**Background**

We run shared workshops in schools and libraries, and our own staff keep the machines going. Visitors want models in two colours, and the single-colour printers we have cannot make them. We need an open-frame desktop filament printer that prints in two colours. It will stand on open shelves and be carried between rooms by one person. We pay for every repair, so a broken part must not write off a machine.

**Goals**

- Print PLA parts up to 200 x 200 x 200 mm and 1 kg.
- Change between two colours within a job, with nobody attending.
- Print at up to 100 mm/s, with the nozzle at up to 230 °C.
- Pause when either filament runs out.
- Find the height of the print surface by itself before a job.
- Take jobs from a full-size SD card or over a USB type B lead.
- Cut all power with one switch at the front.
- Let staff replace worn or broken parts with hex keys and small spanners. Any shaped part must be obtainable singly for years after purchase.

**Constraints**

- Volume: 1,500 machines a year.
- Size: at most 430 mm wide, 500 mm deep and 430 mm high, in every position of the moving parts. Flexible lines may stand out further, within a bay 750 mm wide.
- Mass: at most 6.5 kg, without spools and supply.
- Supply: our standard 12 V, 7.5 A brick with a 5.5 x 2.5 mm barrel plug. The printer may draw 70 W.
- Filament: 1.75 mm, from spools that stand behind the machine.
- Environment: indoors, 15 to 25 °C, no enclosure.

## Design

**What the brief turns into**

The bed must carry 1 kg of print besides its own 0.55 kg. I plan for 3 m/s² of acceleration. The limits on power and size decide most of the layout. The call for single spares decides how the shaped parts are made.

**Which part moves which way**

| Option | At the brief's limits | Result |
|---|---|---|
| Three arms on towers | Arms of about 270 mm stand some 240 above the head; with 200 of print, bed and head, this passes 430 high | Out |
| Bed rises, gantry runs fore and aft at the top | 1.0 kg of gantry and head shakes the top: 3 N | Needs a stiffer, heavier frame |
| Bed runs fore and aft, gantry rises | Only the 0.25 kg head shakes the top: 0.75 N; the bed pushes on the low base | Chosen |

The frame is four 8 mm uprights with about 320 mm free. With tight sockets its stiffness is 4 x 12EI/L³, about 60 N/mm. The head then sways it 0.013 mm, against 0.05 mm for the moving gantry. The sockets have 0.2 mm of play, so the real figure will be worse and has to be measured.

**Two colours through one nozzle**

A second hot end adds a second 40 W heater, and the budget has no room for it. Two filaments therefore meet in a Y junction above one nozzle. The idle one is drawn back past the fork, and the nozzle is purged at each change.

Feed motors on the head would raise it from 0.25 to 0.69 kg. They sit in the rear housing instead and push through 4 mm tubes. The price is about 0.8 m of tube, which makes retraction slower and less exact.

**Rods that are both frame and guide**

Twelve ground 8 mm rods in two lengths do everything. Six of 360 mm are uprights and bed guides. Six of 300 mm guide the head, tie the base and close the top.

The bed rods span 314 mm between their posts. With bed and print, each bush carries 3.8 N, and the rod sags 0.10 mm. A 6 mm rod would sag 3.2 times as much, about 0.3 mm, which is more than a layer.

Between the posts, 314 less the 110.8 mm carrier leaves 203.2 mm of travel. Between the gantry ends, 252 less the 48.8 mm head leaves the same. From bed to top rods the nozzle has 223 mm.

**Drives**

All six motors are 42 mm steppers, 34 mm long. The bed and lift motors hang from faces 36 mm above the table, so a 48 mm motor would reach 12 mm below it. There are no gearboxes.

| Axis | Needs | Has |
|---|---|---|
| Head, belt, 40 mm a turn | 0.25 kg x 3 = 0.8 N, plus drag of the lines | 20 N at 100 mm/s; 0.26 N m / 6.37 mm = 41 N holding |
| Bed, same belt drive | 1.55 kg x 3 = 4.7 N, plus friction | As above |
| Lift, two Tr8 x 2 screws | 1.0 kg = 10 N in all | 120 N a screw at 4 mm/s |
| Feed, 11 mm wheel | Push through tube and nozzle, to be tested | 0.16 N m / 5.5 mm = 29 N |

A screw on each side keeps the gantry level wherever the head stands. Lead 2 is self-locking, so the gantry stays up without power. The lift motors are shut in their base blocks, so they run at 0.9 A, not 1.3 A.

Each belt idler sits in a sliding fork with 4 mm of take-up. I set the belts to about 15 N a run.

**Keeping heat where it belongs**

The stainless heat break has a 3 mm neck, 4 mm long, with a 2 mm bore. It passes 16 W/mK x 3.9 mm² x 190 K / 4 mm = 3 W. A 30 mm fan drives air through all ten fins of the sink. A 40 mm fan cools the print.

Power adds up as follows: heater 40, three running 1.3 A motors 12, lift motors 4, drivers 6, fans 2.5. That is 64.5 W, and 5.5 W remains for logic, card reader and probe. A heated bed is out of the question, which suits PLA.

**Thirty prints a machine, or 24 moulds**

The shaped parts come in 24 shapes, 30 pieces a machine. Moulding needs 24 moulds, and a single spare years later needs its mould kept and set up. Printing needs only the file. It means 45,000 prints a year, so each piece gets a flat face to stand on, pitched roofs over lying sockets, and nut slots in place of inserts. Seats for pressed bushes and pins are reamed.

| Pieces | Material | Process |
|---|---|---|
| Front housing, top corners, idler forks, belt anchor and keeper, reader bezel | PLA | Filament printing |
| Rear housing, deck, board lid, base blocks, bed carriers, gantry ends, head shells and cheeks, belt clamps, junction, extruder bodies, levers, covers | PETG, for heat and press fits | Filament printing, seats reamed |
| Rods | Hardened shaft steel | Cut, chamfered |
| Bed plate, 3 mm | Aluminium 5052-H32 | Laser-cut, drilled, countersunk, tumbled |
| Print surface, 0.5 mm | PC film | Die-cut, self-adhesive |
| Heat sink; heater block | Aluminium 6061-T6 | Turned; milled |
| Heat break | Stainless steel 303 | Turned |
| Nozzle, drive wheels | Brass C360 | Turned |
| Lever springs | Spring steel | Coiled |
| Main board | FR4, four layers | Etched, reflowed |

Motors, belts, pulleys, ball bushes, bearings, fans, heater, sensors, switches, driver modules and screws are bought.

**Sensing**

An inductive probe stands 1.5 mm above the nozzle's tip. With the 0.5 mm film it is 2 mm from the plate when the nozzle touches, and it senses aluminium at 4 mm. In each extruder the filament presses a 6 mm ball onto a microswitch, which is released when the filament ends.

**Lines to the moving parts**

A 10 mm loom runs from the base to the head, and a 7 mm loom to the gantry. Ties at both ends take the pull. The eyes are slit, so a finished loom goes in sideways with its plugs on. The filament inlets lean to the rear, towards the spools.

**Building and mending it**

1. Join the housings round the bed rods and carriers; push the cross rods through and bolt on the base blocks.
2. Fit board, lid and deck; lay the bed belt in its anchor; screw the plate down and stick the film on.
3. Stand the uprights; build head and gantry, and clamp the head belt from below.
4. Run the gantry down on its screws, and add the top frame, looms and tubes.

The nozzle unscrews from below with a 7 mm spanner. Worn bushes in the bed carriers and gantry ends are changed together with the print that holds them.

**Check against the brief**

- 200 x 200 x 200 mm: travel met, with 203 x 203 x 223 between stops. The filament tubes leave the head upward and may press on the rear top rod near the top, so the full height is to be tested.
- 1 kg print: met, with 0.10 mm of rod sag, or 0.17 mm with the print right over one rod. A bush then carries 6.3 N of its 274 N.
- Two colours unattended: to be tested, purging above all.
- 100 mm/s: drive force met, 4.7 N plus friction against 20 N; print quality to be tested.
- 230 °C, filament pause and surface finding: to be tested.
- SD card, USB: provided for, with a full-size slot and a type B opening; taking jobs is to be tested. The front switch cuts the whole 12 V feed, but a USB lead may still power the logic; the board must block its 5 V.
- Hand tools: met for most parts, missed for those wired through a loom without plugs, and for the supply socket and the main board, whose screw terminals take a screwdriver. The bed plate's screws lie under the film, so new bed bushes cost a film, and the housings must be parted to slide the carriers off their rods. The board lies under the bed belt, whose idler must come out first. One screw of the head's motor is hidden behind the left rear upright, which must be drawn out first. The head has no plugs, so a new heater or fan needs its wires drawn through the loom. The home switch for the head's travel is soldered to wires in the gantry's loom, and needs the same. Before release the loom-wired parts must be made to plug in, and plugs must replace the screw terminals; the room on the head has to be worked out. The supply socket has solder tags, so its spare is stocked with both leads on. They end at a push-on tab of the front switch and at a screw terminal of the board, which takes a small screwdriver besides the brief's tools. The main board is stocked as a spare with its drivers soldered on, as sockets would lift them into the lid; a failed driver therefore costs a board. The other microswitches and the pause button are soldered to their leads, so their spares are stocked with lead and plug on.
- Single spares: met for the printed parts, which need only the file. Not shown for the other shaped parts and the board; stock or repeat orders must be settled.
- Size: met, 381 wide, 432 deep over full bed travel and the guide tubes, 389 high with the gantry up, against 430, 500 and 430.
- Lines within 750 mm: about 630 with the gantry low; other heights to be tested.
- 6.5 kg: estimated 5.5 kg, to be weighed.
- Carried by one person: light enough, but the set screws' grip when it is lifted by the top rods has to be worked out.
- 12 V, 70 W: to be tested; the sum leaves no margin. The 5 V rail needs a switching regulator, as a linear one could take 12 V x 0.5 A = 6 W.
- Filament from behind: met, by guide tubes that turn to the rear.
- 15 to 25 °C: to be tested. I estimate 46 °C at the lift motors' seats and about 60 °C at the others', all in PETG, which softens near 80 °C.
- 1,500 a year: print capacity not costed; the hours and cost of 45,000 prints have to be worked out.

Only firmware guards the heater against overheating, which could start a fire with nobody attending. Before release the heater must get a separate over-temperature cut-out that stops the current even when the processor hangs or the heater's transistor fails shorted; its trip point has to be worked out and tested. The model still lacks this cut-out, the plug-in connections for the loom-wired parts, and the plugs in place of the screw terminals.

Some weak spots stay open. There is no separate emergency stop, and visitors can touch the hot nozzle; the buyer must be asked whether the front switch will do and what is to keep hands off. The motors run without encoders, so lost steps go unnoticed; a way to catch them has to be found. Nothing but the gantry links the two lift screws, so a way to level them is needed too. The PLA forks may creep under belt tension, and the take-up screw is there to correct it; whether its 4 mm lasts is to be tested.

design.py (build123d, millimetres) builds the pieces and their assembly, and ends with product, the parts list, where each made piece names the folder of its shop programs. Part 1 of 3:

FILE: design.py
"""An open-frame filament printer with two extruders and one head."""

import math
from dataclasses import dataclass, replace

from build123d import *


X, Y, Z = Vector(1, 0, 0), Vector(0, 1, 0), Vector(0, 0, 1)
CUT = Mode.SUBTRACT
SIDES = (-1, 1)

# Rods and frame
ROD_D = 8
LONG_ROD, SHORT_ROD = 360, 300
ROD_CHAMFER = 0.5
SOCKET_D, LYING_SOCKET_D = ROD_D + 0.2, ROD_D + 0.3
ROD_PASS = 10  # where a rod runs free through a print
LEAD_IN = 0.5
BRIDGE_STEP = 0.2  # one printed layer
COLUMN_X, COLUMN_Y, COLUMN_FOOT = 160, 41, 18
COLUMN_TOP = COLUMN_FOOT + LONG_ROD
ROD_END = SHORT_ROD / 2
TOP_ROD_Y, TOP_ROD_Z = (-41, -12), 376
CROSS_ROD_Y, CROSS_ROD_Z = 56, 9
Y_ROD_X, Y_ROD_Z, Y_ROD_FRONT = 84, 46, -204
Y_ROD_REAR = Y_ROD_FRONT + LONG_ROD
SCREW_X, SCREW_LENGTH, SCREW_LEAD = 138, 330, 2

TRAVEL = 200
HEAD_X, BED_Y, GANTRY_Z = -3, -123, 109
OVERTRAVEL = 1.6  # of head and bed, from each end of the travel to the frame

# M3 fastenings: ISO 4762, ISO 4032, and ISO 10511 lock nuts on the links that shake
M3, M3_PASS, M3_CLEAR, M3_SINK = 3, 3.3, 3.4, 6.2  # thread, printed hole, drilled hole, head recess
NUT_FLATS, NUT_THICK, LOCK_NUT_THICK = 5.5, 2.4, 4
TRAP_FLATS, TRAP_GRIP, TRAP_PLAY = 5.8, NUT_FLATS - 0.08, 0.3  # a slot narrows to a seat that pinches its nut
SET_SCREW = 6
TAPPING_D, TAPPING_PILOT = 2.2, 1.8

# NEMA 17 motor
MOTOR_SIDE, MOTOR_LENGTH, MOTOR_CORNER = 42.3, 34, 4.5
MOTOR_FRONT, MOTOR_REAR = 8, 9
MOTOR_PITCH, MOTOR_THREAD = 31, 4.5
PILOT_D, PILOT_HEIGHT = 22, 2
SHAFT_D, SHAFT_LENGTH, SHAFT_FLAT, FLAT_LENGTH = 5, 24, 2, 18
PLUG_WIDE, PLUG_OUT, PLUG_HIGH = 16, 6, 6  # JST PH, six ways
MOTOR_WALL, PILOT_BORE, MOTOR_ROOM = 4, PILOT_D + 0.3, MOTOR_SIDE + 0.6
MOTOR_HOLES = [(a * MOTOR_PITCH / 2, b * MOTOR_PITCH / 2) for a in SIDES for b in SIDES]
MOTOR_FACE_Z = 36  # of the Y and Z motors

# LM8UU and LM8LUU bushes, 624 bearing, ISO 2338 pin
BUSH_D, BUSH_LENGTH, LONG_BUSH = 15, 24, 45
BUSH_SLIP, BUSH_PRESS = BUSH_D + 0.2, BUSH_D - 0.05  # a printed cap's bore; a seat that is reamed for a press fit
BUSH_REAMED = BUSH_LENGTH / 2  # a half seat's depth
BUSH_SLOT = BUSH_D + 0.6  # the length of a seat that only clocks its piece
BEARING_BORE, BEARING_D, BEARING_WIDE, INNER_RING_D = 4, 13, 5, 6.9
PIN_LENGTH, PIN_PRESS = 12, BEARING_BORE - 0.03

# GT2 belts
BELT_PITCH, BELT_WIDE, PULLEY_TEETH = 2, 6, 20
BELT_BACK, BELT_LAND, BELT_TIP = 0.38, 0.25, 0.95  # from the cords
PULLEY_R = PULLEY_TEETH * BELT_PITCH / (2 * math.pi)
PULLEY_D, PULLEY_HUB, PULLEY_FACE, PULLEY_FLANGE = 16, 7, 7, 1
PULLEY_LIFT = MOTOR_WALL + 1
BELT_LIFT = PULLEY_LIFT + PULLEY_HUB + PULLEY_FLANGE + PULLEY_FACE / 2
IDLER_R = BEARING_D / 2 + BELT_TIP
IDLER_SHIFT = IDLER_R - PULLEY_R  # keeps the clamped run parallel to the rods
FORK_TIP, FORK_BACK, FORK_HALF, FORK_WIDE, FORK_GAP = -6, 24, 9, 12.4, 7
FORK_BEVEL, FORK_SLACK = 1.6, 4
TENSION_SEAT = FORK_BACK + FORK_SLACK + 4

# Housings
WALL, FLOOR = 3, 2.4
HOUSING_X, BEVEL_X, BEVEL_Z = 99, 90, 16
FRONT_Y, SEAM_Y = -214, -20
SIDE_Z, BAY_Z, BAY_Y, END_Z = 40, 14.5, 48, 58
SILL_X, SILL_Y = 86, 66
POST_X, FRONT_POST_Y, REAR_POST_Y = 76, -180, 134
BACK_WALL_Y, REAR_Y = 148, 159
SEAM_WALL, SEAM_BOLT_X, SEAM_BOLT_Z, KEY_X = 6, 33, 8, 60
LID_X, LID_THICK, LID_SKIRT, LID_SCARF, LID_POST = 73, 2.4, 1.6, 2, 10
LID_TOP = MOTOR_FACE_Z + LID_THICK
LID_FRONT_Y, DECK_REAR_Y = -171, 113
LID_SCREWS = [(s * 66, LID_FRONT_Y + 5) for s in SIDES]
DECK_SCREWS = [*[(s * x, y) for s in SIDES for x, y in ((66, 14), (52, 66))], (0, DECK_REAR_Y + 5)]
ROCKER_X, READER_X, PANEL_Z = -68, -34, 26
READER_WIDE, READER_HIGH, READER_EAR, BEZEL_THICK = 22, 32, 15.5, 5
BEZEL_BOSS, BEZEL_BOSS_PLAY = 5, 0.6
USB_Y, BUTTON_Y, BUTTON_Z = -119, -138, 29
JACK_Z, LEAD_HOLE_X, LEAD_HOLE_Z = 14, 10, 28
LEAD_HOLE_D = 10  # passes a two-way JST XH plug
LOOM_D, LOOM_Y, SMALL_LOOM_D, SMALL_LOOM_Y, LOOM_Z = 10, 103, 7, 118, 24
TIE_WIDE, TIE_THICK, TIE_HEAD = 2.5, 1, (5, 3.6, 4.7)
EYE_SLIT = 0.65  # of a loom's diameter
Y_MOTOR_Y, Y_IDLER_Y = 90, -178
Y_BELT_Z = MOTOR_FACE_Z + BELT_LIFT

# Main board
BOARD_LONG, BOARD_WIDE, BOARD_THICK = 130, 104, 1.6
BOARD_X, BOARD_Y, BOARD_Z = -5, -83, 17.4
BOARD_TOP = BOARD_Z + BOARD_THICK
TONGUE_END, TONGUE_Y, TONGUE_HALF, TONGUE_R = WALL + 1 - HOUSING_X - BOARD_X, USB_Y - BOARD_Y, 10, 1  # takes the USB socket out to the wall
BOARD_OUTLINE = [*[(a * BOARD_LONG / 2, b * BOARD_WIDE / 2) for a, b in ((-1, -1), (1, -1), (1, 1), (-1, 1))],
                 *[(x, TONGUE_Y + s * TONGUE_HALF) for x, s in ((-BOARD_LONG / 2, 1), (TONGUE_END, 1), (TONGUE_END, -1), (-BOARD_LONG / 2, -1))]]
BOARD_HOLE, TERMINAL_PITCH = 3.2, 5
BOARD_HOLES = [(-59, -47), (-39, 47), (59, -47), (59, 47)]
BOARD_PLUGS = {
    "E0 motor": (-26, 46), "Z left motor": (-12, 46), "Z right motor": (2, 46), "X motor": (16, 46), "Y motor": (30, 46), "E1 motor": (44, 46),
    "head": (-60, 24), "heater": (-50, 44), "power": (-18, -45), "card": (16, -46), "pause": (-50, -18),
    "board fan": (59, 11), "X home": (59, 0), "Y home": (59, -11), "E0 filament": (59, -22), "E1 filament": (59, -33),
}
MATED_HIGH = 9.8  # a JST XH plug in its socket
DRIVER_Y, DRIVER_PITCH = 28, 21.5
DRIVER_XS = [-34 + k * DRIVER_PITCH for k in range(5)]
DRIVER_LONG, DRIVER_WIDE, DRIVER_HEADER, DRIVER_HIGH, DRIVER_SINK = 20.3, 15.2, 2.5, 5, 9  # A4988 module, to the top of its chip
BOARD_FAN, FAN_THICK = 20, 10
BOARD_FAN_X, BOARD_FAN_Y, BOARD_FAN_Z = LID_X - LID_SKIRT - FAN_THICK - 0.2, BOARD_Y + DRIVER_Y, MOTOR_FACE_Z - BOARD_FAN / 2 - 0.2

# Base blocks and top corners
BLOCK_X, BLOCK_INNER, BLOCK_Y, WING_Y, WING_INNER = 173, 118, 56, 93, 62
WING_BOLT_X, WING_BOLT_Y, WING_BOLT_Z, WING_BOLT_PITCH = 88.5, 76, 12, 16
WING_BOLT_LEAN = 20  # a straight driver passes over the opposite wall
POCKET_DEEP = 20
CORNER_TOP, CORNER_X, CORNER_INNER = 385, 169, 128
CORNER_LOW, CORNER_HIGH, CORNER_LEG = 348, 366, 152
COLUMN_NUT, LOCK_WALL = 3.4, 4.4  # the corners' nuts lie against the columns; wall and boss behind each nut
NUT_FLOOR_END = -22  # the floor of the front nut's slot ends here, 2 thick

# Gantry, about the level of its rods
END_INNER, END_OUTER, END_BOTTOM = 126, 172, -17
BOSS_TOP, SEAT_TOP, TOWER_TOP = 13, 20, 40
MID_OUTER, MID_FRONT, TOWER_FRONT, TOWER_BACK = 154, -27, 30, 54
BUSH_MOUTHS = ((-COLUMN_Y, BOSS_TOP), (COLUMN_Y, TOWER_TOP))
X_MOTOR_X, X_MOTOR_Y, X_IDLER_X = -181, 8, 137
X_BELT_Y = X_MOTOR_Y + BELT_LIFT
Z_NUT_RADIUS, Z_NUT_ANGLE, Z_NUT_FLANGE, Z_NUT_BORE = 11.5, -35, 3.5, 14
SHELF_TOP, LOOM_EYE, LOOM_EYE_TILT = -11, (-184, 44, -14), 30

# Wires: AWG 24, AWG 18 for the supply, and the heater's pair
WIRE_D, POWER_D, HEATER_WIRE_D, PLUG_PITCH = 1.2, 2, 1.5, 2.5

# Microswitch 13 x 6
SWITCH_LONG, SWITCH_HIGH, SWITCH_THICK, SWITCH_PITCH = 12.8, 6.5, 5.8, 6.5
SWITCH_ROOT, SWITCH_TIP = (-5.7, 5.4), (5.1, 7.8)  # the ends of the free lever's upper face, from the holes
SWITCH_SLOPE = math.atan2(SWITCH_TIP[1] - SWITCH_ROOT[1], SWITCH_TIP[0] - SWITCH_ROOT[0])
SWITCH_PRESSED = 6.8  # the lever's tip above the holes at home; it trips within 1.5 of that

# Head, about the level of the X rods
SHELL_X, CHEEK_X, CHAMBER_X = 18, END_INNER - TRAVEL / 2 - OVERTRAVEL, 15.5
HEAD_FRONT, HEAD_TOP, HEAD_BOTTOM, CHEEK_FRONT = -52, 53, -14, 14
HEAD_BACK, BACK_LEAN = (71, -5), 38
NOZZLE_Y, NOZZLE_Z = -20, -28
DUCT_Z = NOZZLE_Z + 2.5
CHAMBER_FRONT, CHAMBER_REAR, CHAMBER_FLOOR = -31.7, -4, -4.4
BAFFLE_FRONT, BAFFLE_REAR = -24, -20.5
VENTS_Y, VENT_WIDE = (-18, -8), 4
SINK_FAN, PART_FAN = 30, 40
SINK_FAN_Y, SINK_FAN_Z, HEXAGON_R = -39.5, 29, 15.5
PART_FAN_UP, PART_FAN_IN = 47.2, 11.8  # along the sloped back, and under it
PROBE_D, PROBE_LENGTH, PROBE_Y, PROBE_Z = 8, 50, 2.5, NOZZLE_Z + 1.5
EYE_Y, EYE_Z, EYE_TOP, EYE_TILT, TIE_SEAT = 22.5, 61.5, 70, 15, 4
CHEEK_TOPS = {-1: 73.5, 1: 55}  # up the sloped back
CHEEK_BOLT = (19.5, 22)
CLAMP_HALF, CLAMP_HIGH, CLAMP_FLOOR, CLAMP_OPEN = SHELL_X // 2, -2.5, 5.5, 3.5
CLAMP_FLANGE, CLAMP_BOLT_Y, CLAMP_END = 2.6, 52.5, 57.5

# Hot end
M6, FILAMENT_BORE, TUBE_D = 6, 2, 4
NOZZLE_CONE, NOZZLE_HEX, NOZZLE_FLATS, NOZZLE_LENGTH, NOZZLE_TIP, ORIFICE = 2, 3, 7, 12, 1, 0.4
NOZZLE_NECK = 1.6
THREAD_RELIEF, RELIEF_WIDE = 4.6, 2
BLOCK_LEFT, BLOCK_RIGHT, BLOCK_HALF, BLOCK_HIGH = -10, 12, 9, 11.5
HEATER_D, HEATER_LENGTH, HEATER_X, SENSOR_D, SENSOR_X, HEATER_Z = 6, 20, 7.5, 3, -6.5, 7
BREAK_LOW, BREAK_NECK, BREAK_COLLAR, BREAK_HIGH = 5, 4, 1, 12
NECK_D, COLLAR_D = 3, 7
SINK_D, SINK_CORE, SINK_LENGTH, FINS, FIN_PITCH, FIN_THICK = 22, 10, 38, 10, 2.5, 1
MOUNT_D, GROOVE_D, GROOVE_LOW, GROOVE_HIGH = 16, 12, 28.3, 34.3  # groove mount
LINER_BORE, SINK_TAP_DRILL, SINK_DRILLED, SINK_TAPPED = 4.2, 5, 16, 14
HEATER_BLOCK_Z = NOZZLE_Z + NOZZLE_CONE + NOZZLE_HEX + 0.5
BREAK_Z = NOZZLE_Z + NOZZLE_LENGTH
SINK_Z = BREAK_Z + BREAK_LOW + BREAK_NECK + BREAK_COLLAR
JUNCTION_Z = SINK_Z + SINK_LENGTH
JUNCTION_X, JUNCTION_Y, JUNCTION_HIGH, JUNCTION_FOOT, JUNCTION_ANGLE = 14, 6.5, 22, 3.5, 22
FILAMENT_WAY, BEND_R, LINER_SEAT, TUBE_SEAT = 2.3, 36, 2, 7  # 1.75 mm filament
JUNCTION_FORK = LINER_SEAT + BEND_R * math.tan(math.radians(JUNCTION_ANGLE / 2))
LINER_LENGTH = SINK_LENGTH - BREAK_HIGH + LINER_SEAT
COLLET_D, COLLET_CATCH, COLLET_BARB, COLLET_DEEP, COLLET_FLANGE = 5.2, 3, 0.55, 4.6, 7

# Bed
BED_SIDE, BED_THICK, BED_CORNER, SHEET_THICK, BED_TOP = 220, 3, 2, 0.5, 68
PLATE_Z = BED_TOP - SHEET_THICK - BED_THICK
CARRIER_HALF, CARRIER_X, CARRIER_SCREW_Y = REAR_POST_Y - BED_Y - TRAVEL - OVERTRAVEL, 10.5, 33
ANCHOR_Y, ANCHOR_HALF, ANCHOR_LEFT, ANCHOR_RIGHT = -27, 15, -38, -2
CARRIER_SCREWS = [(a * Y_ROD_X, b * CARRIER_SCREW_Y) for a in SIDES for b in SIDES]
ANCHOR_LOW, ANCHOR_TOP, ANCHOR_SCREW_X = Y_BELT_Z - BELT_WIDE, Y_BELT_Z + BELT_WIDE / 2 + 0.2, -17
ANCHOR_SCREWS = [(ANCHOR_SCREW_X, ANCHOR_Y + s * 9) for s in SIDES]
COUNTERSINK_D = 6.8
Y_SWITCH = (-31, BED_Y + TRAVEL + ANCHOR_Y + ANCHOR_HALF + SWITCH_PRESSED, ANCHOR_LOW + 0.5)

# Extruder, about its motor's axis: x along the feed, z away from the back wall
EXTRUDER_X, EXTRUDER_Z = 48, 24.5
INLET_X, OUTLET_X, EXTRUDER_HALF = -32, 27, 21
EXTRUDER_BASE, EXTRUDER_DEEP, COVER_THICK = 6, 19, 3
FEED_Y, FEED_Z, NIP_START, NIP_END = 6.4, 12.5, -5.5, 4.5
INLET_SWEEP, INLET_RISE, INLET_SEAT = 10, 6, 6  # the inlets lean rearward, one up and one down, so that their guide tubes pass each other
GUIDE_R, GUIDE_TURN = 70, 45
WHEEL_D, WHEEL_LENGTH, WHEEL_Z, WHEEL_SCREW_Z, WHEEL_KNURL, WHEEL_CHAMFER = 11, 11, 4.5, 2.8, 5, 0.3
PINCH_Y = WHEEL_D / 2 + 1 + BEARING_D / 2  # the filament lifts the lever well off its stop
PIVOT, PIVOT_D = (MOTOR_PITCH / 2, MOTOR_PITCH / 2), 6.6
TAIL_X, TAIL_END, TAIL_LOW, TAIL_HIGH, LEVER_TOP = -25, -31, 18, 22, 32
TAB_END, TAB_LOW, TAB_TOP, TAB_WIDE, LEVER_OPENS = 54, 15, 25, 10, 4.5  # the thumb tab opens the nip to 2.2
SPRING_D, SPRING_WIRE, SPRING_FITTED, SPRING_FREE, SPRING_COILS = 5.4, 0.7, 11, 14, 6

# Filament sensor: the filament, going either way, pushes a steel ball down on the switch's lever near its root
FILAMENT_D, BALL_D, BALL_GUIDE, BALL_WAY = 1.75, 6, 6.4, 2.8  # the square guide of the ball, and the width of the filament's way across it
BALL_X, BALL_PRESSED, RUNOUT_SWING = -1.5, 5.5, 11.5  # the ball's underside from the switch's holes with filament in, and the lever's angle then
RUNOUT = (-17, FEED_Y + FILAMENT_WAY / 2 - FILAMENT_D - BALL_D - BALL_PRESSED, FEED_Z - SWITCH_THICK / 2)
RUNOUT_BELOW, RUNOUT_ABOVE, RUNOUT_LEAD = 6.5, 8.8, 4  # the switch's pocket from its holes, and the channel for its lead
BALL_FREE = SWITCH_ROOT[1] + (BALL_X - SWITCH_ROOT[0]) * math.tan(SWITCH_SLOPE) + BALL_D / 2 / math.cos(SWITCH_SLOPE)
BALL = Vector(RUNOUT) + Vector(BALL_X, BALL_FREE, BALL_GUIDE / 2)


# ---------------------------------------------------------------- features

def seat(at, up, across=None):
    """A place whose z points along up."""
    return Location(Plane(origin=Vector(at), x_dir=across, z_dir=up))


def point(place, *at):
    return (place * Pos(*at)).position


def heading(place, way):
    return point(place, *way) - place.position


def block(x0, x1, y0, y1, z0, z1, mode=Mode.ADD):
    with Locations(((x0 + x1) / 2, (y0 + y1) / 2, (z0 + z1) / 2)):
        Box(abs(x1 - x0), abs(y1 - y0), abs(z1 - z0), mode=mode)


def boss(at, way, d, length, mode=Mode.ADD):
    with Locations(seat(at, way)):
        Cylinder(d / 2, length, align=(Align.CENTER, Align.CENTER, Align.MIN), mode=mode)


def bore(at, way, d, depth):
    boss(at, way, d, depth, CUT)


def taper(at, way, d0, d1, length, mode=Mode.ADD):
    with Locations(seat(at, way)):
        Cone(d0 / 2, d1 / 2, length, align=(Align.CENTER, Align.CENTER, Align.MIN), mode=mode)


def socket(at, way, d, depth):
    """A bore with a lead-in at its mouth."""
    bore(at, way, d, depth)
    taper(at, way, d + 2 * LEAD_IN, d, LEAD_IN, CUT)


def rod_socket(at, way, depth, up=Z):
    """A lying socket for a rod, with a pitched roof that prints without support."""
    socket(at, way, LYING_SOCKET_D, depth)
    shoulder, ridge = LYING_SOCKET_D / 2 * math.sqrt(0.5), ROD_D / 2 + 0.6
    with BuildSketch(Plane(origin=Vector(at), x_dir=up.cross(way), z_dir=way)) as roof:
        Polygon(*both([(shoulder, shoulder), (2 * shoulder - ridge, ridge)]), align=None)
    extrude(roof.sketch, amount=depth, dir=way, mode=CUT)


def bush_seat(at, way, past=ROD_PASS):
    """The seat that a bush is pressed into, down to a cone."""
    socket(at, way, BUSH_PRESS, BUSH_LENGTH)
    taper(Vector(at) + way * BUSH_LENGTH, way, BUSH_PRESS, past, (BUSH_PRESS - past) / 2, CUT)


def loom_eye(place, d, length):
    """A way for a loom, slit toward its y: the loom is pressed in sideways with its plugs on."""
    with Locations(place):
        socket((0, 0, 0), Z, d + 0.4, length)
        block(-EYE_SLIT * d / 2, EYE_SLIT * d / 2, 0, 12, 0, length, CUT)


def prism(along, outline, start, end, mode=Mode.ADD):
    """An outline extruded along "x" (points are y, z), "y" (x, z) or "z" (x, y)."""
    plane, way = {"x": (Plane.YZ.offset(start), X), "y": (Plane.XZ.offset(-start), Y), "z": (Plane.XY.offset(start), Z)}[along]
    with BuildSketch(plane) as section:
        Polygon(*outline, align=None)
    extrude(section.sketch, amount=end - start, dir=way, mode=mode)


def turned(profile):
    """A profile of (radius, z) revolved about z."""
    with BuildSketch(Plane.XZ) as section:
        Polygon(*profile, align=None)
    revolve(section.sketch, Axis.Z)


def hexagon(place, flats, length, mode=Mode.ADD):
    with BuildSketch(Plane(place)) as section:
        RegularPolygon(flats / 2, 6, major_radius=False)
    extrude(section.sketch, amount=length, mode=mode)


def facet(corners, outward):
    """Cuts off what lies outward of the plane through three corners."""
    a, b, c = map(Vector, corners)
    normal = (b - a).cross(c - a)
    split(bisect_by=Plane(origin=a, z_dir=normal * math.copysign(1, normal.dot(Vector(outward)))), keep=Keep.BOTTOM)


def both(half):
    """A half outline and its mirror image across the first coordinate's zero."""
    return [*half, *[(-a, b) for a, b in reversed(half)]]



@dataclass(frozen=True)
class Bolt:
    """A screw seated at `at` and pointing along `way`. Its nut lies `nut` further on, and comes in from `slot` over `reach`."""
    kind: str
    at: Vector
    way: Vector
    nut: float = 0
    slot: Vector = None
    reach: float = 0
    sink: float = 0
    nut_kind: str = "Nut"

    @property
    def trap(self):
        return (NUT_THICK if self.nut_kind == "Nut" else LOCK_NUT_THICK) + TRAP_PLAY

    @property
    def length(self):
        return float(self.kind.rpartition("x")[2])

    @property
    def nut_seat(self):
        sideways = abs(self.slot.dot(self.way)) < 0.5
        return seat(self.at + self.way * self.nut, self.way, self.slot if sideways else Y if abs(self.way.Y) < 0.5 else X)

    def moved(self, place):
        return replace(self, at=point(place, *self.at), way=heading(place, self.way), slot=self.slot and heading(place, self.slot))

    def mirrored(self):
        flip = lambda v: v and Vector(-v.X, v.Y, v.Z)
        return replace(self, at=flip(self.at), way=flip(self.way), slot=flip(self.slot))


def rod_lock(centre, way, slot, reach, sink, d=ROD_D, nut=2):
    """A set screw in a trapped nut, its tip on a rod."""
    return Bolt("Set screw M3x6", Vector(centre) - way * (d / 2 + SET_SCREW), way, nut, slot, reach, sink)


def bridges(place, span):
    """Two steps, a slot and then a square, by which the printer bridges a recess that a screw's hole leaves."""
    with Locations(place):
        block(-M3_PASS / 2, M3_PASS / 2, -span / 2, span / 2, 0, BRIDGE_STEP)
        block(-M3_PASS / 2, M3_PASS / 2, -M3_PASS / 2, M3_PASS / 2, 0, 2 * BRIDGE_STEP)


def bolt_room(bolt, up):
    """The hole, head recess and nut trap of one screw, in a piece that is printed toward up."""
    rising, headed = bolt.way.dot(up), not bolt.kind.startswith("Set")
    pocket = bolt.nut and bolt.slot.dot(bolt.way) > 0.5
    with BuildPart() as room:
        if bolt.kind.startswith("Tapping"):
            boss(bolt.at, bolt.way, TAPPING_PILOT, bolt.length + 0.7)
        else:
            boss(bolt.at, bolt.way, M3_PASS, bolt.length + 1)
        if bolt.sink:
            boss(bolt.at, -bolt.way, M3_SINK if headed else M3_PASS, bolt.sink)
        if bolt.sink and headed and rising > 0.9:
            bridges(seat(bolt.at, bolt.way), math.sqrt(M3_SINK ** 2 - M3_PASS ** 2))
        if bolt.nut:
            hexagon(bolt.nut_seat, TRAP_GRIP, bolt.trap)
        if pocket:
            hexagon(bolt.nut_seat * Pos(0, 0, NUT_THICK), TRAP_FLATS, bolt.reach - NUT_THICK)
        elif bolt.nut:
            with BuildSketch(Plane(bolt.nut_seat * Rot(0, 0, -90))) as slot:
                Polygon(*both([(TRAP_GRIP / 2, 0), (TRAP_GRIP / 2, 1.6), (TRAP_FLATS / 2, 3.2), (TRAP_FLATS / 2, bolt.reach)]), align=None)
            extrude(slot.sketch, amount=bolt.trap, dir=bolt.way)
        if bolt.nut and rising < -0.99:
            bridges(bolt.nut_seat * Rot(180, 0, 0), TRAP_GRIP)
        elif bolt.nut and rising > 0.99 and not pocket:
            bridges(bolt.nut_seat * Pos(0, 0, bolt.trap), TRAP_GRIP)
    return room.part


def bolt_holes(bolts, up=Z):
    add([bolt_room(bolt, up) for bolt in bolts], mode=CUT)


def moved(bolts, *places):
    return [bolt.moved(place) for place in places for bolt in bolts]


def mirrored(bolts):
    return [bolt.mirrored() for bolt in bolts]


def on_back(up, under):
    """The y and z of a place that lies up the head's sloped back, and under it."""
    s, c = math.sin(math.radians(BACK_LEAN)), math.cos(math.radians(BACK_LEAN))
    return HEAD_BACK[0] - up * s - under * c, HEAD_BACK[1] + up * c - under * s


def on_buttress(up):
    """The x and z of a place that lies up a wing buttress's leaning face, from the low screw."""
    return WING_BOLT_X + up * math.sin(math.radians(WING_BOLT_LEAN)), WING_BOLT_Z + up * math.cos(math.radians(WING_BOLT_LEAN))


def inlet(s):
    """The mouth of an extruder's inlet, on the side s; z points out along the guide tube."""
    return Location((RUNOUT[0] - 7, FEED_Y, FEED_Z + 0.7)) * Rot(0, INLET_SWEEP - 90, 0) * Rot(s * INLET_RISE, 0, 0) * Pos(0, 0, INLET_SEAT + 1.3)


HEAD_HEEL = [(64, HEAD_BOTTOM), (on_back(3, 0)[0], -8), on_back(3, 0)]

# Places of links and units
BED = Pos(0, BED_Y, 0)
CARRIERS = [BED * Pos(s * Y_ROD_X, 0, Y_ROD_Z) for s in SIDES]
GANTRY = Pos(0, 0, GANTRY_Z)
HEAD = Pos(HEAD_X, 0, GANTRY_Z)
HOT_END = HEAD * Pos(0, NOZZLE_Y, 0)
HEATER_BLOCK = HOT_END * Pos(0, 0, HEATER_BLOCK_Z)
BLOCKS = [Rot(0, 0, 180), Location()]
Z_MOTORS = [place * seat((SCREW_X, 0, MOTOR_FACE_Z), Z, -Y) for place in BLOCKS]
Y_MOTOR = seat((0, Y_MOTOR_Y, MOTOR_FACE_Z), Z, -Y)
X_MOTOR = seat((X_MOTOR_X, X_MOTOR_Y, 0), Y, -X - Z)  # on the gantry
X_BELT = seat((X_MOTOR_X, X_BELT_Y, 0), -Y, X)  # on the gantry
Y_BELT = seat((0, Y_MOTOR_Y, Y_BELT_Z), Z, -Y)
X_SPAN, Y_SPAN = X_IDLER_X - X_MOTOR_X, Y_MOTOR_Y - Y_IDLER_Y
X_IDLER = X_BELT * Pos(X_SPAN, IDLER_SHIFT, 0)  # on the gantry
Y_IDLER = Y_BELT * Pos(Y_SPAN, IDLER_SHIFT, 0)
EXTRUDERS = [seat((s * EXTRUDER_X, BACK_WALL_Y + MOTOR_WALL, EXTRUDER_Z), Y, -X) for s in SIDES]
E_MOTORS = [seat((s * EXTRUDER_X, BACK_WALL_Y, EXTRUDER_Z), Y, Z * s) for s in SIDES]
SHAFTS = [GANTRY * seat(X_MOTOR.position, Y, X), Y_MOTOR, *E_MOTORS]
PULLEYS = [place * Pos(0, 0, PULLEY_LIFT) for place in SHAFTS[:2]]
HEAD_EYE = Location((0, EYE_Y, EYE_Z), (0, EYE_TILT - 90, 0))  # on the head; z points out along the loom
GANTRY_EYE = Location(LOOM_EYE, (0, -LOOM_EYE_TILT, 0))  # on the gantry
X_SWITCH = seat((-TRAVEL / 2 - CHEEK_X - SWITCH_PRESSED, TOWER_BACK, 0), Y, Z)  # on the gantry
Y_SWITCH_SEAT = seat(Y_SWITCH, Z, -X)
Z_NUTS = [Location((s * SCREW_X, 0, SEAT_TOP), (0, 0, Z_NUT_ANGLE)) for s in SIDES]  # on the gantry
DRIVERS = [Pos(BOARD_X + x, BOARD_Y + DRIVER_Y, BOARD_TOP) for x in DRIVER_XS]

MOTOR_BOLTS = [Bolt("Screw M3x8", Vector(x, y, MOTOR_WALL), -Z) for x, y in MOTOR_HOLES]
SWITCH_BOLTS = [Bolt("Tapping screw 2.2x13", Vector(s * SWITCH_PITCH / 2, 0, SWITCH_THICK), -Z) for s in SIDES]
TENSION_BOLT = [Bolt("Screw M3x16", Vector(TENSION_SEAT, 0, 0), -X, 11, Y, FORK_HALF + 1, 6, "Lock nut")]
WING_BOLTS = [Bolt("Screw M3x20", Vector(x, s * WING_BOLT_Y, z), X.rotate(Axis.Y, WING_BOLT_LEAN), 16.6, -Y * s, WING_BOLT_Y - WING_INNER + 1)
              for s in SIDES for x, z in (on_buttress(0), on_buttress(WING_BOLT_PITCH))]
FOOT_LOCKS = [rod_lock((COLUMN_X, s * COLUMN_Y, COLUMN_FOOT + 6), -X, Vector(0, -s * 0.6, 0.8), 24, 4) for s in SIDES]  # their nuts drop in from the pockets
SEAM_BOLTS = [Bolt("Screw M3x16", Vector(s * SEAM_BOLT_X, SEAM_Y - SEAM_WALL, SEAM_BOLT_Z), Y, 12.6, Z, BAY_Z) for s in SIDES]
FRONT_LOCKS = [rod_lock((s * Y_ROD_X, FRONT_POST_Y - 7, Y_ROD_Z), -Z, Y, 8, 3) for s in SIDES]
REAR_LOCKS = [rod_lock((s * Y_ROD_X, REAR_POST_Y + 7, Y_ROD_Z), -Z, -Y, 8, 3) for s in SIDES]
BOARD_BOLTS = [Bolt("Screw M3x8", Vector(BOARD_X + x, BOARD_Y + y, BOARD_TOP), -Z, 4.8, -X * math.copysign(1, x), 6) for x, y in BOARD_HOLES]
LID_BOLTS, DECK_BOLTS = [[Bolt("Screw M3x8", Vector(x, y, LID_TOP), -Z, 4.8, -X * math.copysign(1, x), 6, 2) for x, y in screws] for screws in (LID_SCREWS, DECK_SCREWS)]
READER_BOLTS = [Bolt("Tapping screw 2.2x9.5", Vector(READER_X + s * READER_EAR, FRONT_Y + 2 * WALL, PANEL_Z), -Y) for s in SIDES]
COLUMN_LOCKS = [rod_lock((COLUMN_X, y, z), -X, Y, reach, 2, nut=COLUMN_NUT) for y, z, reach in ((-COLUMN_Y, CORNER_LOW + 8, 50), (COLUMN_Y, COLUMN_TOP - 4, 16))]
CORNER_LOCKS = [*COLUMN_LOCKS, *[rod_lock((CORNER_INNER + 9, y, TOP_ROD_Z), Z, -X, 10, 20) for y in TOP_ROD_Y]]
X_ROD_LOCKS = [rod_lock((END_INNER + 10, s * COLUMN_Y, 0), Z, -X, 13, 8) for s in SIDES]
Z_NUT_BOLTS = [Bolt("Screw M3x16", Vector(s * Z_NUT_RADIUS, 0, Z_NUT_FLANGE), -Z, 11.5, -Z, SEAT_TOP - END_BOTTOM, nut_kind="Lock nut") for s in SIDES]
X_MOTOR_BOLTS = [bolt for bolt in moved(MOTOR_BOLTS, X_MOTOR) if bolt.at.Z > END_BOTTOM]
SHELL_BOLTS = [Bolt("Screw M3x30", Vector(3.2 - SHELL_X, y, z), X, 25.6, X, 8, 4, "Lock nut") for y, z in ((-35, 45.5), (-46.5, 10.2))]
CHEEK_BOLTS = [Bolt("Screw M3x45", Vector(3.6 - CHEEK_X, y, z), X, 40.8, X, 7, 4.5, "Lock nut") for y, z in ((60, -6), CHEEK_BOLT)]
CLAMP_BOLTS = [Bolt("Screw M3x10", Vector(s * CLAMP_HALF, CLAMP_BOLT_Y, HEAD_BOTTOM), Z, 5.4, X * s, CLAMP_HALF + 1, nut_kind="Lock nut") for s in SIDES]
PROBE_LOCK = [rod_lock((0, PROBE_Y, 8), X, -Y, 8, 9, PROBE_D)]
SINK_LOCK = [rod_lock((0, NOZZLE_Y, SINK_Z + (GROOVE_LOW + GROOVE_HIGH) / 2), -X, Z, 4, 7, GROOVE_D, 0.4)]
CARRIER_BOLTS = [Bolt("Countersunk screw M3x10", Vector(x, y, PLATE_Z + BED_THICK), -Z, 5.4, X, CARRIER_X + 1, nut_kind="Lock nut") for x, y in CARRIER_SCREWS]
ANCHOR_BOLTS = [Bolt("Countersunk screw M3x20", Vector(x, y, PLATE_Z + BED_THICK), -Z, 15, Y * math.copysign(1, y - ANCHOR_Y), 7, nut_kind="Lock nut") for x, y in ANCHOR_SCREWS]
COVER_BOLTS = [Bolt("Screw M3x30", Vector(x, y, EXTRUDER_DEEP + COVER_THICK), -Z) for x, y in MOTOR_HOLES if x > 0 or y < 0]
BODY_BOLT = [Bolt("Screw M3x10", Vector(-MOTOR_PITCH / 2, MOTOR_PITCH / 2, 2.4), -Z, sink=EXTRUDER_BASE)]
SPRING_BOLT = [Bolt("Screw M3x20", Vector(TAIL_X, TAIL_HIGH + SPRING_FITTED, FEED_Z), -Y, 17, -X, TAIL_X - INLET_X + 1)]
RUNOUT_BOLTS = moved(SWITCH_BOLTS, Pos(*RUNOUT))
HEATER_LOCKS = [Bolt("Set screw M3x4", Vector(x, 0, HEATER_Z - d / 2 - 4), Z) for x, d in ((HEATER_X, HEATER_D), (SENSOR_X, SENSOR_D))]
# The set screws of pulleys and drive wheels go in with thread locker.
PULLEY_LOCKS = [Bolt("Set screw M3x5", Z * PULLEY_HUB / 2 + way * (tip + 5), -way) for way, tip in ((X, SHAFT_D / 2), (Y, SHAFT_FLAT))]
WHEEL_LOCK = [Bolt("Set screw M3x4", Vector(0, SHAFT_FLAT + 4, MOTOR_WALL + WHEEL_Z + WHEEL_SCREW_Z), -Y)]


# ---------------------------------------------------------------- base

def trough(y0, y1, side):
    """The bevelled floor and side walls of a housing, still solid between them, their top cut to a side outline."""
    prism("y", both([(BEVEL_X, 0), (HOUSING_X, BEVEL_Z), (HOUSING_X, END_Z)]), y0, y1)
    prism("x", side, -HOUSING_X, HOUSING_X, Mode.INTERSECT)


def trough_room(y0, y1, way):
    """Hollows a housing, and leaves the sills that carry the cross rod and the buttresses for the wing screws."""
    inside = both([(BEVEL_X - 2, FLOOR), (HOUSING_X - WALL, BEVEL_Z + 1), (HOUSING_X - WALL, END_Z + 1)])
    prism("y", inside, y0, y1, CUT)
    for s in SIDES:
        prism("y", [(s * SILL_X, 1), (s * (BEVEL_X - 1), 1), (s * (HOUSING_X - 2), BAY_Z), (s * SILL_X, BAY_Z)], *sorted((way * BAY_Y, way * SILL_Y)))
        buttress = [on_buttress(-11), (BEVEL_X - 1, 1), (HOUSING_X - 1, BEVEL_Z), on_buttress(WING_BOLT_PITCH + 10)]
        prism("y", [(s * x, z) for x, z in buttress], *sorted((way * SILL_Y, way * (2 * WING_BOLT_Y - SILL_Y))))
        rod_socket((s * HOUSING_X, way * CROSS_ROD_Y, CROSS_ROD_Z), -X * s, HOUSING_X - SILL_X + 1)


def posts(screws, top=MOTOR_FACE_Z):
    for x, y in screws:
        block(x - LID_POST / 2, x + LID_POST / 2, y - LID_POST / 2, y + LID_POST / 2, 0, top)


def seam_keys(play, mode):
    for s in SIDES:
        prism("z", [(s * KEY_X + a, SEAM_Y + b) for a, b in both([(6 + play, 0), (4 + play, 4 + play)])], 0, 6 + play, mode)


def fork_section(play):
    wide, half = FORK_WIDE / 2 + play, FORK_HALF + play
    return both([(half - FORK_BEVEL, -wide), (half, FORK_BEVEL - wide), (half, wide - FORK_BEVEL), (half - FORK_BEVEL, wide)])


def fork_pocket(place, mouth):
    """The guide in which an idler fork slides."""
    with BuildPart() as room:
        prism("x", fork_section(0.2), -mouth, FORK_BACK + FORK_SLACK)
    add(place * room.part, mode=CUT)


def make_front_housing():
    inner, fan_half = FRONT_Y + WALL, BOARD_FAN / 2 + 0.1
    with BuildPart() as housing:
        trough(FRONT_Y, SEAM_Y, [(FRONT_Y, 0), (SEAM_Y, 0), (SEAM_Y, BAY_Z), (-BAY_Y, BAY_Z), (-WING_INNER, SIDE_Z), (FRONT_POST_Y + 18, SIDE_Z), (FRONT_POST_Y, END_Z), (FRONT_Y, END_Z)])
        trough_room(inner, SEAM_Y - SEAM_WALL, -1)
        for s in SIDES:  # posts for the Y rods
            prism("y", [(s * POST_X, 1), (s * (BEVEL_X - 1), 1), (s * (HOUSING_X - 1), BEVEL_Z), (s * (HOUSING_X - 1), END_Z), (s * POST_X, END_Z)], inner, FRONT_POST_Y)
            rod_socket((s * Y_ROD_X, FRONT_POST_Y, Y_ROD_Z), -Y, FRONT_POST_Y - Y_ROD_FRONT)
            facet([(s * HOUSING_X, FRONT_Y, BEVEL_Z), (s * (HOUSING_X - 8), FRONT_Y, END_Z), (s * HOUSING_X, FRONT_Y + 18, END_Z)], (s, -1, 0))
        block(IDLER_SHIFT - 12.5, IDLER_SHIFT + 12.5, inner, Y_IDLER_Y + 3, 0, Y_BELT_Z + 9)  # idler post, which also keeps the pin in
        fork_pocket(Y_IDLER, 3)
        posts(LID_SCREWS)
        posts([(BOARD_X + x, BOARD_Y + y) for x, y in BOARD_HOLES], BOARD_Z)
        block(-LID_X - 5, -LID_X - 1, USB_Y - 8, USB_Y + 8, 0, BOARD_Z)  # under the board's tongue
        block(BOARD_FAN_X - 3, BOARD_FAN_X + FAN_THICK, BOARD_FAN_Y - fan_half - 2.4, BOARD_FAN_Y + fan_half + 2.4, 0, BOARD_Z - 0.4)  # the board fan's cradle, astride the cross rod
        block(BOARD_FAN_X - 0.1, LID_X, BOARD_FAN_Y - fan_half, BOARD_FAN_Y + fan_half, BOARD_FAN_Z - BOARD_FAN / 2, BOARD_Z, CUT)
        block(BOARD_FAN_X - 3, LID_X, -CROSS_ROD_Y - ROD_PASS / 2, -CROSS_ROD_Y + ROD_PASS / 2, FLOOR, BOARD_Z, CUT)
        seam_keys(0, Mode.ADD)
        block(ROCKER_X - 6.5, ROCKER_X + 6.5, FRONT_Y, inner, PANEL_Z - 9.7, PANEL_Z + 9.7, CUT)  # rocker cut-out 19.4 x 13
        block(READER_X - READER_WIDE / 2 - 0.2, READER_X + READER_WIDE / 2 + 0.2, FRONT_Y, inner, PANEL_Z - READER_HIGH / 2 - 0.2, PANEL_Z + READER_HIGH / 2 + 0.2, CUT)
        for s in SIDES:
            bore((READER_X + s * READER_EAR, FRONT_Y, PANEL_Z), Y, BEZEL_BOSS + BEZEL_BOSS_PLAY, WALL)
        block(-HOUSING_X, WALL - HOUSING_X, USB_Y - 7, USB_Y + 7, BOARD_Z + 1, BOARD_Z + 14.6, CUT)  # USB type B
        block(-HOUSING_X, WALL - HOUSING_X, BUTTON_Y - 6.1, BUTTON_Y + 6.1, BUTTON_Z - 4.1, BUTTON_Z + 4.1, CUT)
        bore((-HOUSING_X, FRONT_Y + 10, BAY_Z), X, 4, 14)  # takes the bracket of the optional screen
        bolt_holes(FRONT_LOCKS + LID_BOLTS + BOARD_BOLTS + SEAM_BOLTS + moved(WING_BOLTS, *BLOCKS) + [replace(b, nut=0) for b in moved(TENSION_BOLT, Y_IDLER)])
    return housing.part


def make_rear_housing():
    back = BACK_WALL_Y + MOTOR_WALL
    with BuildPart() as housing:
        trough(SEAM_Y, back, [(SEAM_Y, 0), (back, 0), (back, END_Z), (REAR_POST_Y, END_Z), (REAR_POST_Y, 33), (WING_Y + 7, 33), (WING_Y, SIDE_Z), (WING_INNER, SIDE_Z), (BAY_Y, BAY_Z), (SEAM_Y, BAY_Z)])
        trough_room(SEAM_Y + 2 * SEAM_WALL, BACK_WALL_Y, 1)
        for s in SIDES:  # posts for the Y rods
            prism("y", [(s * POST_X, 0), (s * BEVEL_X, 0), (s * HOUSING_X, BEVEL_Z), (s * HOUSING_X, END_Z), (s * POST_X, END_Z)], REAR_POST_Y, REAR_Y)
            rod_socket((s * Y_ROD_X, REAR_POST_Y, Y_ROD_Z), Y, Y_ROD_REAR - REAR_POST_Y)
        posts(DECK_SCREWS)
        seam_keys(0.2, CUT)
        block(-MOTOR_ROOM / 2 - 1, MOTOR_ROOM / 2 + 1, Y_MOTOR_Y - MOTOR_ROOM / 2 - 1, Y_MOTOR_Y + MOTOR_ROOM / 2 + 1, 0, FLOOR, CUT)  # under the Y motor
        for s, motor in zip(SIDES, E_MOTORS):
            socket(motor.position, Y, PILOT_BORE, MOTOR_WALL)
            bore((s * LEAD_HOLE_X, BACK_WALL_Y, LEAD_HOLE_Z), Y, LEAD_HOLE_D, MOTOR_WALL)  # way for the filament switch's lead
        bore((0, BACK_WALL_Y, JACK_Z), Y, 12.2, MOTOR_WALL)  # supply socket, M12
        block(-HOUSING_X, 9 - HOUSING_X, WING_Y + 2, REAR_POST_Y, BEVEL_Z, 33)  # grip for the looms
        prism("y", [(-BEVEL_X, 1), (2 - HOUSING_X, BEVEL_Z), (-BEVEL_X, BEVEL_Z)], WING_Y + 2, REAR_POST_Y)
        for y, d in ((LOOM_Y, LOOM_D), (SMALL_LOOM_Y, SMALL_LOOM_D)):
            loom_eye(seat((-HOUSING_X, y, LOOM_Z), X, Y), d, 10)
        bolt_holes(REAR_LOCKS + DECK_BOLTS + SEAM_BOLTS + moved(WING_BOLTS, *BLOCKS) + moved(MOTOR_BOLTS, *E_MOTORS))
    return housing.part


def make_board_lid():
    """Covers the board above and at both sides, and leads the fan's air along the drivers' heat sinks."""
    skirt, fan_half, rear = LID_X - LID_SKIRT, BOARD_FAN / 2 + 0.1, SEAM_Y - 0.2
    with BuildPart() as lid:
        block(-LID_X, LID_X, LID_FRONT_Y, rear, MOTOR_FACE_Z, LID_TOP)
        chamfer(lid.edges().group_by(Axis.Z)[-1].sort_by(Axis.Y)[-1], LID_SCARF)  # tucks under the deck's edge
        for s in SIDES:
            block(s * skirt, s * LID_X, LID_FRONT_Y, rear, BAY_Z, MOTOR_FACE_Z)  # stands on the seam wall
            block(BOARD_X + DRIVER_XS[0] - DRIVER_LONG / 2, skirt, BOARD_FAN_Y + s * fan_half, BOARD_FAN_Y + s * (fan_half + LID_SKIRT), MOTOR_FACE_Z - 8, MOTOR_FACE_Z)
        block(BOARD_FAN_X - 0.1 - LID_SKIRT, BOARD_FAN_X - 0.1, BOARD_FAN_Y - fan_half, BOARD_FAN_Y + fan_half, MOTOR_FACE_Z - 2, MOTOR_FACE_Z)  # keeps the fan against the skirt
        for s in SIDES:  # the fan's inlet, and the outlet opposite
            with Locations((s * skirt, BOARD_FAN_Y, BOARD_FAN_Z)):
                with GridLocations(0, 6, 1, 3):
                    Box(3 * LID_SKIRT, 4.4, BOARD_FAN - 3, mode=CUT)
        with BuildSketch(Plane.XY.offset(MOTOR_FACE_Z)):  # vents over the regulator
            with Locations((BOARD_X, BOARD_Y - 22)):
                with GridLocations(8, 0, 11, 1):
                    SlotOverall(32, 3.5, rotation=90)
        extrude(amount=LID_THICK, mode=CUT)
        block(-LID_X, -skirt, USB_Y - TONGUE_HALF - 1.5, USB_Y + TONGUE_HALF + 1.5, BAY_Z, BOARD_TOP + 1, CUT)
        block(-LID_X, -skirt, BUTTON_Y - 5, BUTTON_Y + 3, BAY_Z, BUTTON_Z + 3, CUT)  # way for the pause button's lead
        bolt_holes([replace(b, nut=0) for b in LID_BOLTS], -Z)
    return lid.part


def make_rear_deck():
    x, y, top = Y_SWITCH
    with BuildPart() as deck:
        block(-LID_X, LID_X, SEAM_Y + 0.5 - LID_SCARF, DECK_REAR_Y, MOTOR_FACE_Z, LID_TOP)
        chamfer(deck.edges().filter_by(Axis.Z).group_by(Axis.Y)[-1], 2)
        chamfer(deck.edges().group_by(Axis.Z)[0].sort_by(Axis.Y)[0], LID_SCARF)  # holds the lid down
        block(-23, 23, Y_MOTOR_Y - 23, DECK_REAR_Y + LID_POST, MOTOR_FACE_Z, MOTOR_FACE_Z + MOTOR_WALL)  # motor seat
        block(x - 8, x + 8, y - 4, y + 4, MOTOR_FACE_Z, top)  # home switch pad
        socket(Y_MOTOR.position, Z, PILOT_BORE, MOTOR_WALL)
        bore((x, y + 16, MOTOR_FACE_Z), Z, LEAD_HOLE_D, LID_THICK)  # way for the switch's lead
        bolt_holes([replace(b, nut=0) for b in DECK_BOLTS] + moved(MOTOR_BOLTS, Y_MOTOR) + moved(SWITCH_BOLTS, Y_SWITCH_SEAT))
    return deck.part


def make_base_block():
    half = [(BLOCK_X, BLOCK_Y - 4), (BLOCK_X - 4, BLOCK_Y), (BEVEL_X, WING_Y), (BEVEL_X, WING_INNER), (BLOCK_INNER, WING_INNER)]
    pocket = [(168, 25), (139, 25), (139, 62), (151, 56), (151, 33), (168, 33)]
    with BuildPart() as side:
        prism("z", [*half, *[(x, -y) for x, y in reversed(half)]], 0, SIDE_Z)
        chamfer([edge for edge in side.edges().group_by(Axis.Z)[-1] if edge.center().X > BLOCK_INNER + 5], 3)
        prism("y", [(0, 0), (BEVEL_X, 0), (HOUSING_X, BEVEL_Z), (HOUSING_X, SIDE_Z), (0, SIDE_Z)], -WING_Y, WING_Y, CUT)  # lies against the housings
        block(BEVEL_X, SCREW_X + MOTOR_ROOM / 2, -MOTOR_ROOM / 2, MOTOR_ROOM / 2, 0, MOTOR_FACE_Z, CUT)  # motor pocket
        socket((SCREW_X, 0, MOTOR_FACE_Z), Z, PILOT_BORE, PILOT_HEIGHT + 0.4)
        bore((SCREW_X, 0, MOTOR_FACE_Z), Z, 2 * ROD_D, MOTOR_WALL)
        for s in SIDES:
            prism("z", [(x, s * y) for x, y in pocket], SIDE_Z - POCKET_DEEP, SIDE_Z, CUT)
            socket((COLUMN_X, s * COLUMN_Y, SIDE_Z), -Z, SOCKET_D, SIDE_Z - COLUMN_FOOT)
            rod_socket((BLOCK_INNER, s * CROSS_ROD_Y, CROSS_ROD_Z), X, ROD_END - BLOCK_INNER, -Z)
        bolt_holes(WING_BOLTS + FOOT_LOCKS + moved(MOTOR_BOLTS, Z_MOTORS[1]), -Z)
    return side.part


def make_reader_bezel():
    with BuildPart() as bezel:
        block(-20, 20, -19, 19, 0, BEZEL_THICK)
        chamfer(bezel.edges().group_by(Axis.Z)[-1], 0.5)
        block(-READER_WIDE / 2 - 0.2, READER_WIDE / 2 + 0.2, -READER_HIGH / 2 - 0.2, READER_HIGH / 2 + 0.2, 0, BEZEL_THICK, CUT)
        block(-READER_WIDE / 2 - 0.2, READER_WIDE / 2 + 0.2, -19, 19, BEZEL_THICK - 2, BEZEL_THICK, CUT)  # the two bars stand above the rails that join them
        for s in SIDES:  # a groove down each bar
            block(s * 17, s * 18, -19, 19, BEZEL_THICK - 0.4, BEZEL_THICK, CUT)
        for s in SIDES:  # screw bosses
            boss((s * READER_EAR, 0, 0), -Z, BEZEL_BOSS, WALL - 0.2)
            bore((s * READER_EAR, 0, -WALL), Z, TAPPING_PILOT, WALL + BEZEL_THICK - 0.9)
    return bezel.part

def top_corner():
    plan = [(CORNER_X, -48), (144, -55), (139, -55), (CORNER_INNER, -49), (CORNER_INNER, -4), (149, 57), (160, 57), (CORNER_X, 53)]
    with BuildPart() as corner:
        prism("z", plan, CORNER_LOW, CORNER_TOP)
        chamfer(corner.edges().group_by(Axis.Z)[-1], 1)
        prism("x", [(-33, CORNER_LOW), (COLUMN_Y - 8, CORNER_HIGH), (60, CORNER_HIGH + 2), (60, CORNER_LOW)], CORNER_INNER, CORNER_X, CUT)
        prism("y", [(CORNER_INNER, CORNER_HIGH), (CORNER_LEG + 1, CORNER_LOW), (CORNER_INNER, CORNER_LOW)], -60, 60, CUT)
        block(CORNER_INNER, CORNER_LEG, -COLUMN_Y - 4, 60, CORNER_LOW, CORNER_HIGH, CUT)  # open behind the front gusset
        for lock in CORNER_LOCKS:  # a boss behind each nut
            taper(lock.at + lock.way * (lock.nut - LOCK_WALL), lock.way, 9, 13.8, 2.4)
        bore((CORNER_INNER + 9, -31, CORNER_HIGH), Z, M3_PASS, CORNER_TOP - CORNER_HIGH)  # takes an accessory's screw
        for s in SIDES:
            bore((COLUMN_X, s * COLUMN_Y, COLUMN_TOP), -Z, SOCKET_D, COLUMN_TOP - CORNER_LOW)
        taper((COLUMN_X, -COLUMN_Y, CORNER_LOW), Z, SOCKET_D + 2 * LEAD_IN, SOCKET_D, LEAD_IN, CUT)
        taper((COLUMN_X, COLUMN_Y, CORNER_HIGH), Z, SOCKET_D + 3, SOCKET_D, 1.5, CUT)
        for y in TOP_ROD_Y:
            rod_socket((CORNER_INNER, y, TOP_ROD_Z), X, ROD_END - CORNER_INNER, -Z)
        bore((SCREW_X, 0, CORNER_LOW), Z, ROD_PASS, MOTOR_FACE_Z + SCREW_LENGTH + 3 - CORNER_LOW)  # the screw's end runs free
        bolt_holes(CORNER_LOCKS, -Z)
        for lock in COLUMN_LOCKS:  # a window from the nut to the column's socket
            with Locations(lock.nut_seat * Pos(0, 0, lock.trap)):
                Box(TRAP_FLATS, TRAP_FLATS, ROD_D / 2, align=(Align.CENTER, Align.CENTER, Align.MIN), mode=CUT)
        front = COLUMN_LOCKS[0]  # its slot opens downward before it runs out through the sloped underside
        block(front.at.X - front.nut - front.trap, front.at.X - front.nut, NUT_FLOOR_END, 0, CORNER_LOW, front.at.Z, CUT)
    return corner.part


def make_right_corner():
    return top_corner()


def make_left_corner():
    with BuildPart() as corner:
        add(mirror(top_corner(), Plane.YZ, mode=Mode.PRIVATE))
    return corner.part


def rod(length):
    with BuildPart() as shaft:
        boss((0, 0, 0), Z, ROD_D, length)
        chamfer(shaft.edges().filter_by(GeomType.CIRCLE), ROD_CHAMFER)
    return shaft.part


def make_long_rod():
    return rod(LONG_ROD)


def make_short_rod():
    return rod(SHORT_ROD)


def make_main_board():
    with BuildPart() as board:
        with BuildSketch() as outline:
            Polygon(*BOARD_OUTLINE, align=None)
            fillet([corner for corner in outline.vertices() if abs(corner.X + BOARD_LONG / 2) < TONGUE_R and abs(corner.Y) < BOARD_WIDE / 2 - TONGUE_R], TONGUE_R)
            with Locations(*BOARD_HOLES):
                Circle(BOARD_HOLE / 2, mode=CUT)
        extrude(amount=BOARD_THICK)
    return board.part


# ---------------------------------------------------------------- gantry

def gantry_end(s):
    """What both ends share: front boss, nut seat and rear tower, on the side s."""
    across = lambda outline: [(s * x, y) for x, y in outline]
    prism("z", across([(END_INNER - 1, -52), (147, -56), (152, -56), (END_OUTER + 1, -46), (END_OUTER + 1, -35), (166, -29), (MID_OUTER, MID_FRONT), (END_INNER - 1, MID_FRONT)]), END_BOTTOM, BOSS_TOP)
    prism("x", [(MID_FRONT, END_BOTTOM), (TOWER_FRONT, END_BOTTOM), (TOWER_FRONT, BOSS_TOP), (TOWER_FRONT - 3, BOSS_TOP), (14, SEAT_TOP), (-15, SEAT_TOP), (MID_FRONT, BOSS_TOP)], *sorted((s * END_INNER, s * MID_OUTER)))
    prism("z", across([(MID_OUTER, -2), (MID_OUTER - 8, -15), (MID_OUTER - 8, MID_FRONT), (MID_OUTER, MID_FRONT)]), BOSS_TOP, SEAT_TOP, CUT)
    prism("z", across([(END_INNER, -15), (END_INNER - 4, -11), (END_INNER - 4, 9), (END_INNER, 13)]), END_BOTTOM, SEAT_TOP)
    prism("y", across([(END_INNER, END_BOTTOM), (END_OUTER, END_BOTTOM), (END_OUTER, TOWER_TOP - 6), (END_OUTER - 2, TOWER_TOP), (150, TOWER_TOP), (END_INNER, BOSS_TOP)]), TOWER_FRONT, TOWER_BACK)
    prism("y", across([(END_INNER - 5, END_BOTTOM), (END_INNER + 3, END_BOTTOM), (END_INNER - 5, END_BOTTOM + 10)]), -60, 60, CUT)
    rib = [(TOWER_FRONT, SEAT_TOP - 4.5), (TOWER_FRONT - 2.5, SEAT_TOP - 2), (TOWER_FRONT - 2.5, TOWER_TOP - 1), (TOWER_FRONT - 1.5, TOWER_TOP), (TOWER_FRONT, TOWER_TOP)]
    prism("x", rib, *sorted((s * (COLUMN_X - 2), s * (COLUMN_X + 8))))
    for y, top in BUSH_MOUTHS:
        bush_seat((s * COLUMN_X, y, top), -Z)
        bore((s * COLUMN_X, y, END_BOTTOM), Z, ROD_PASS, top - END_BOTTOM)
        rod_socket((s * (END_INNER - 1), y, 0), X * s, ROD_END - END_INNER + 1)
    socket((s * SCREW_X, 0, SEAT_TOP), -Z, Z_NUT_BORE, SEAT_TOP - END_BOTTOM)
    bolt_holes((X_ROD_LOCKS if s > 0 else mirrored(X_ROD_LOCKS)) + moved(Z_NUT_BOLTS, Z_NUTS[s > 0]))


def make_right_gantry_end():
    with BuildPart() as end:
        prism("z", [(MID_OUTER, X_BELT_Y - 9), (END_OUTER - 6, X_BELT_Y - 9), (END_OUTER - 3, X_BELT_Y - 6), (END_OUTER - 3, TOWER_FRONT), (MID_OUTER, TOWER_FRONT)], END_BOTTOM, BOSS_TOP - 1.5)  # houses the idler fork
        gantry_end(1)
        fork_pocket(X_IDLER, X_IDLER_X - END_INNER)
        bore((ROD_END - 1, -COLUMN_Y, -ROD_D / 2), -Y, M3_PASS, 16)  # sight hole for the rod's end
        bolt_holes([replace(b, nut=0) for b in moved(TENSION_BOLT, X_IDLER)])
    return end.part


def make_left_gantry_end():
    plate = [(-MID_OUTER, END_BOTTOM), (X_MOTOR_X - 13, END_BOTTOM), (X_MOTOR_X - 27, -3), (X_MOTOR_X - 27, 3), (X_MOTOR_X - 3, 27), (X_MOTOR_X + 3, 27), (X_MOTOR_X + 10, SEAT_TOP), (-MID_OUTER, SEAT_TOP)]
    shelf = [(-MID_OUTER, X_MOTOR_Y), (X_MOTOR_X - 13, X_MOTOR_Y), (X_MOTOR_X - 13, TOWER_BACK - 6), (X_MOTOR_X - 7, TOWER_BACK), (-END_OUTER, TOWER_BACK), (-END_OUTER, TOWER_FRONT), (-MID_OUTER, TOWER_FRONT)]
    with BuildPart() as end:
        prism("y", plate, X_MOTOR_Y, X_MOTOR_Y + MOTOR_WALL)
        prism("z", shelf, END_BOTTOM, SHELF_TOP)
        gantry_end(-1)
        with Locations(X_MOTOR):  # the motor slides in sideways, with its pulley on
            bore((0, 0, 0), Z, PILOT_BORE, MOTOR_WALL)
            block(-PILOT_BORE / 2, PILOT_BORE / 2, 0, MOTOR_SIDE, 0, MOTOR_WALL, CUT)
        block(-MID_OUTER, -END_INNER, X_BELT_Y - 4.5, X_BELT_Y + 4.5, -9, 9, CUT)  # belt channel
        bore((X_MOTOR_X + MOTOR_PITCH / math.sqrt(2), TOWER_FRONT, 0), Y, 6.5, TOWER_BACK - TOWER_FRONT)  # way for the driver
        loom_eye(GANTRY_EYE * Pos(0, 0, -7), SMALL_LOOM_D, 14)
        bolt_holes(X_MOTOR_BOLTS + moved(SWITCH_BOLTS, X_SWITCH))
    return end.part
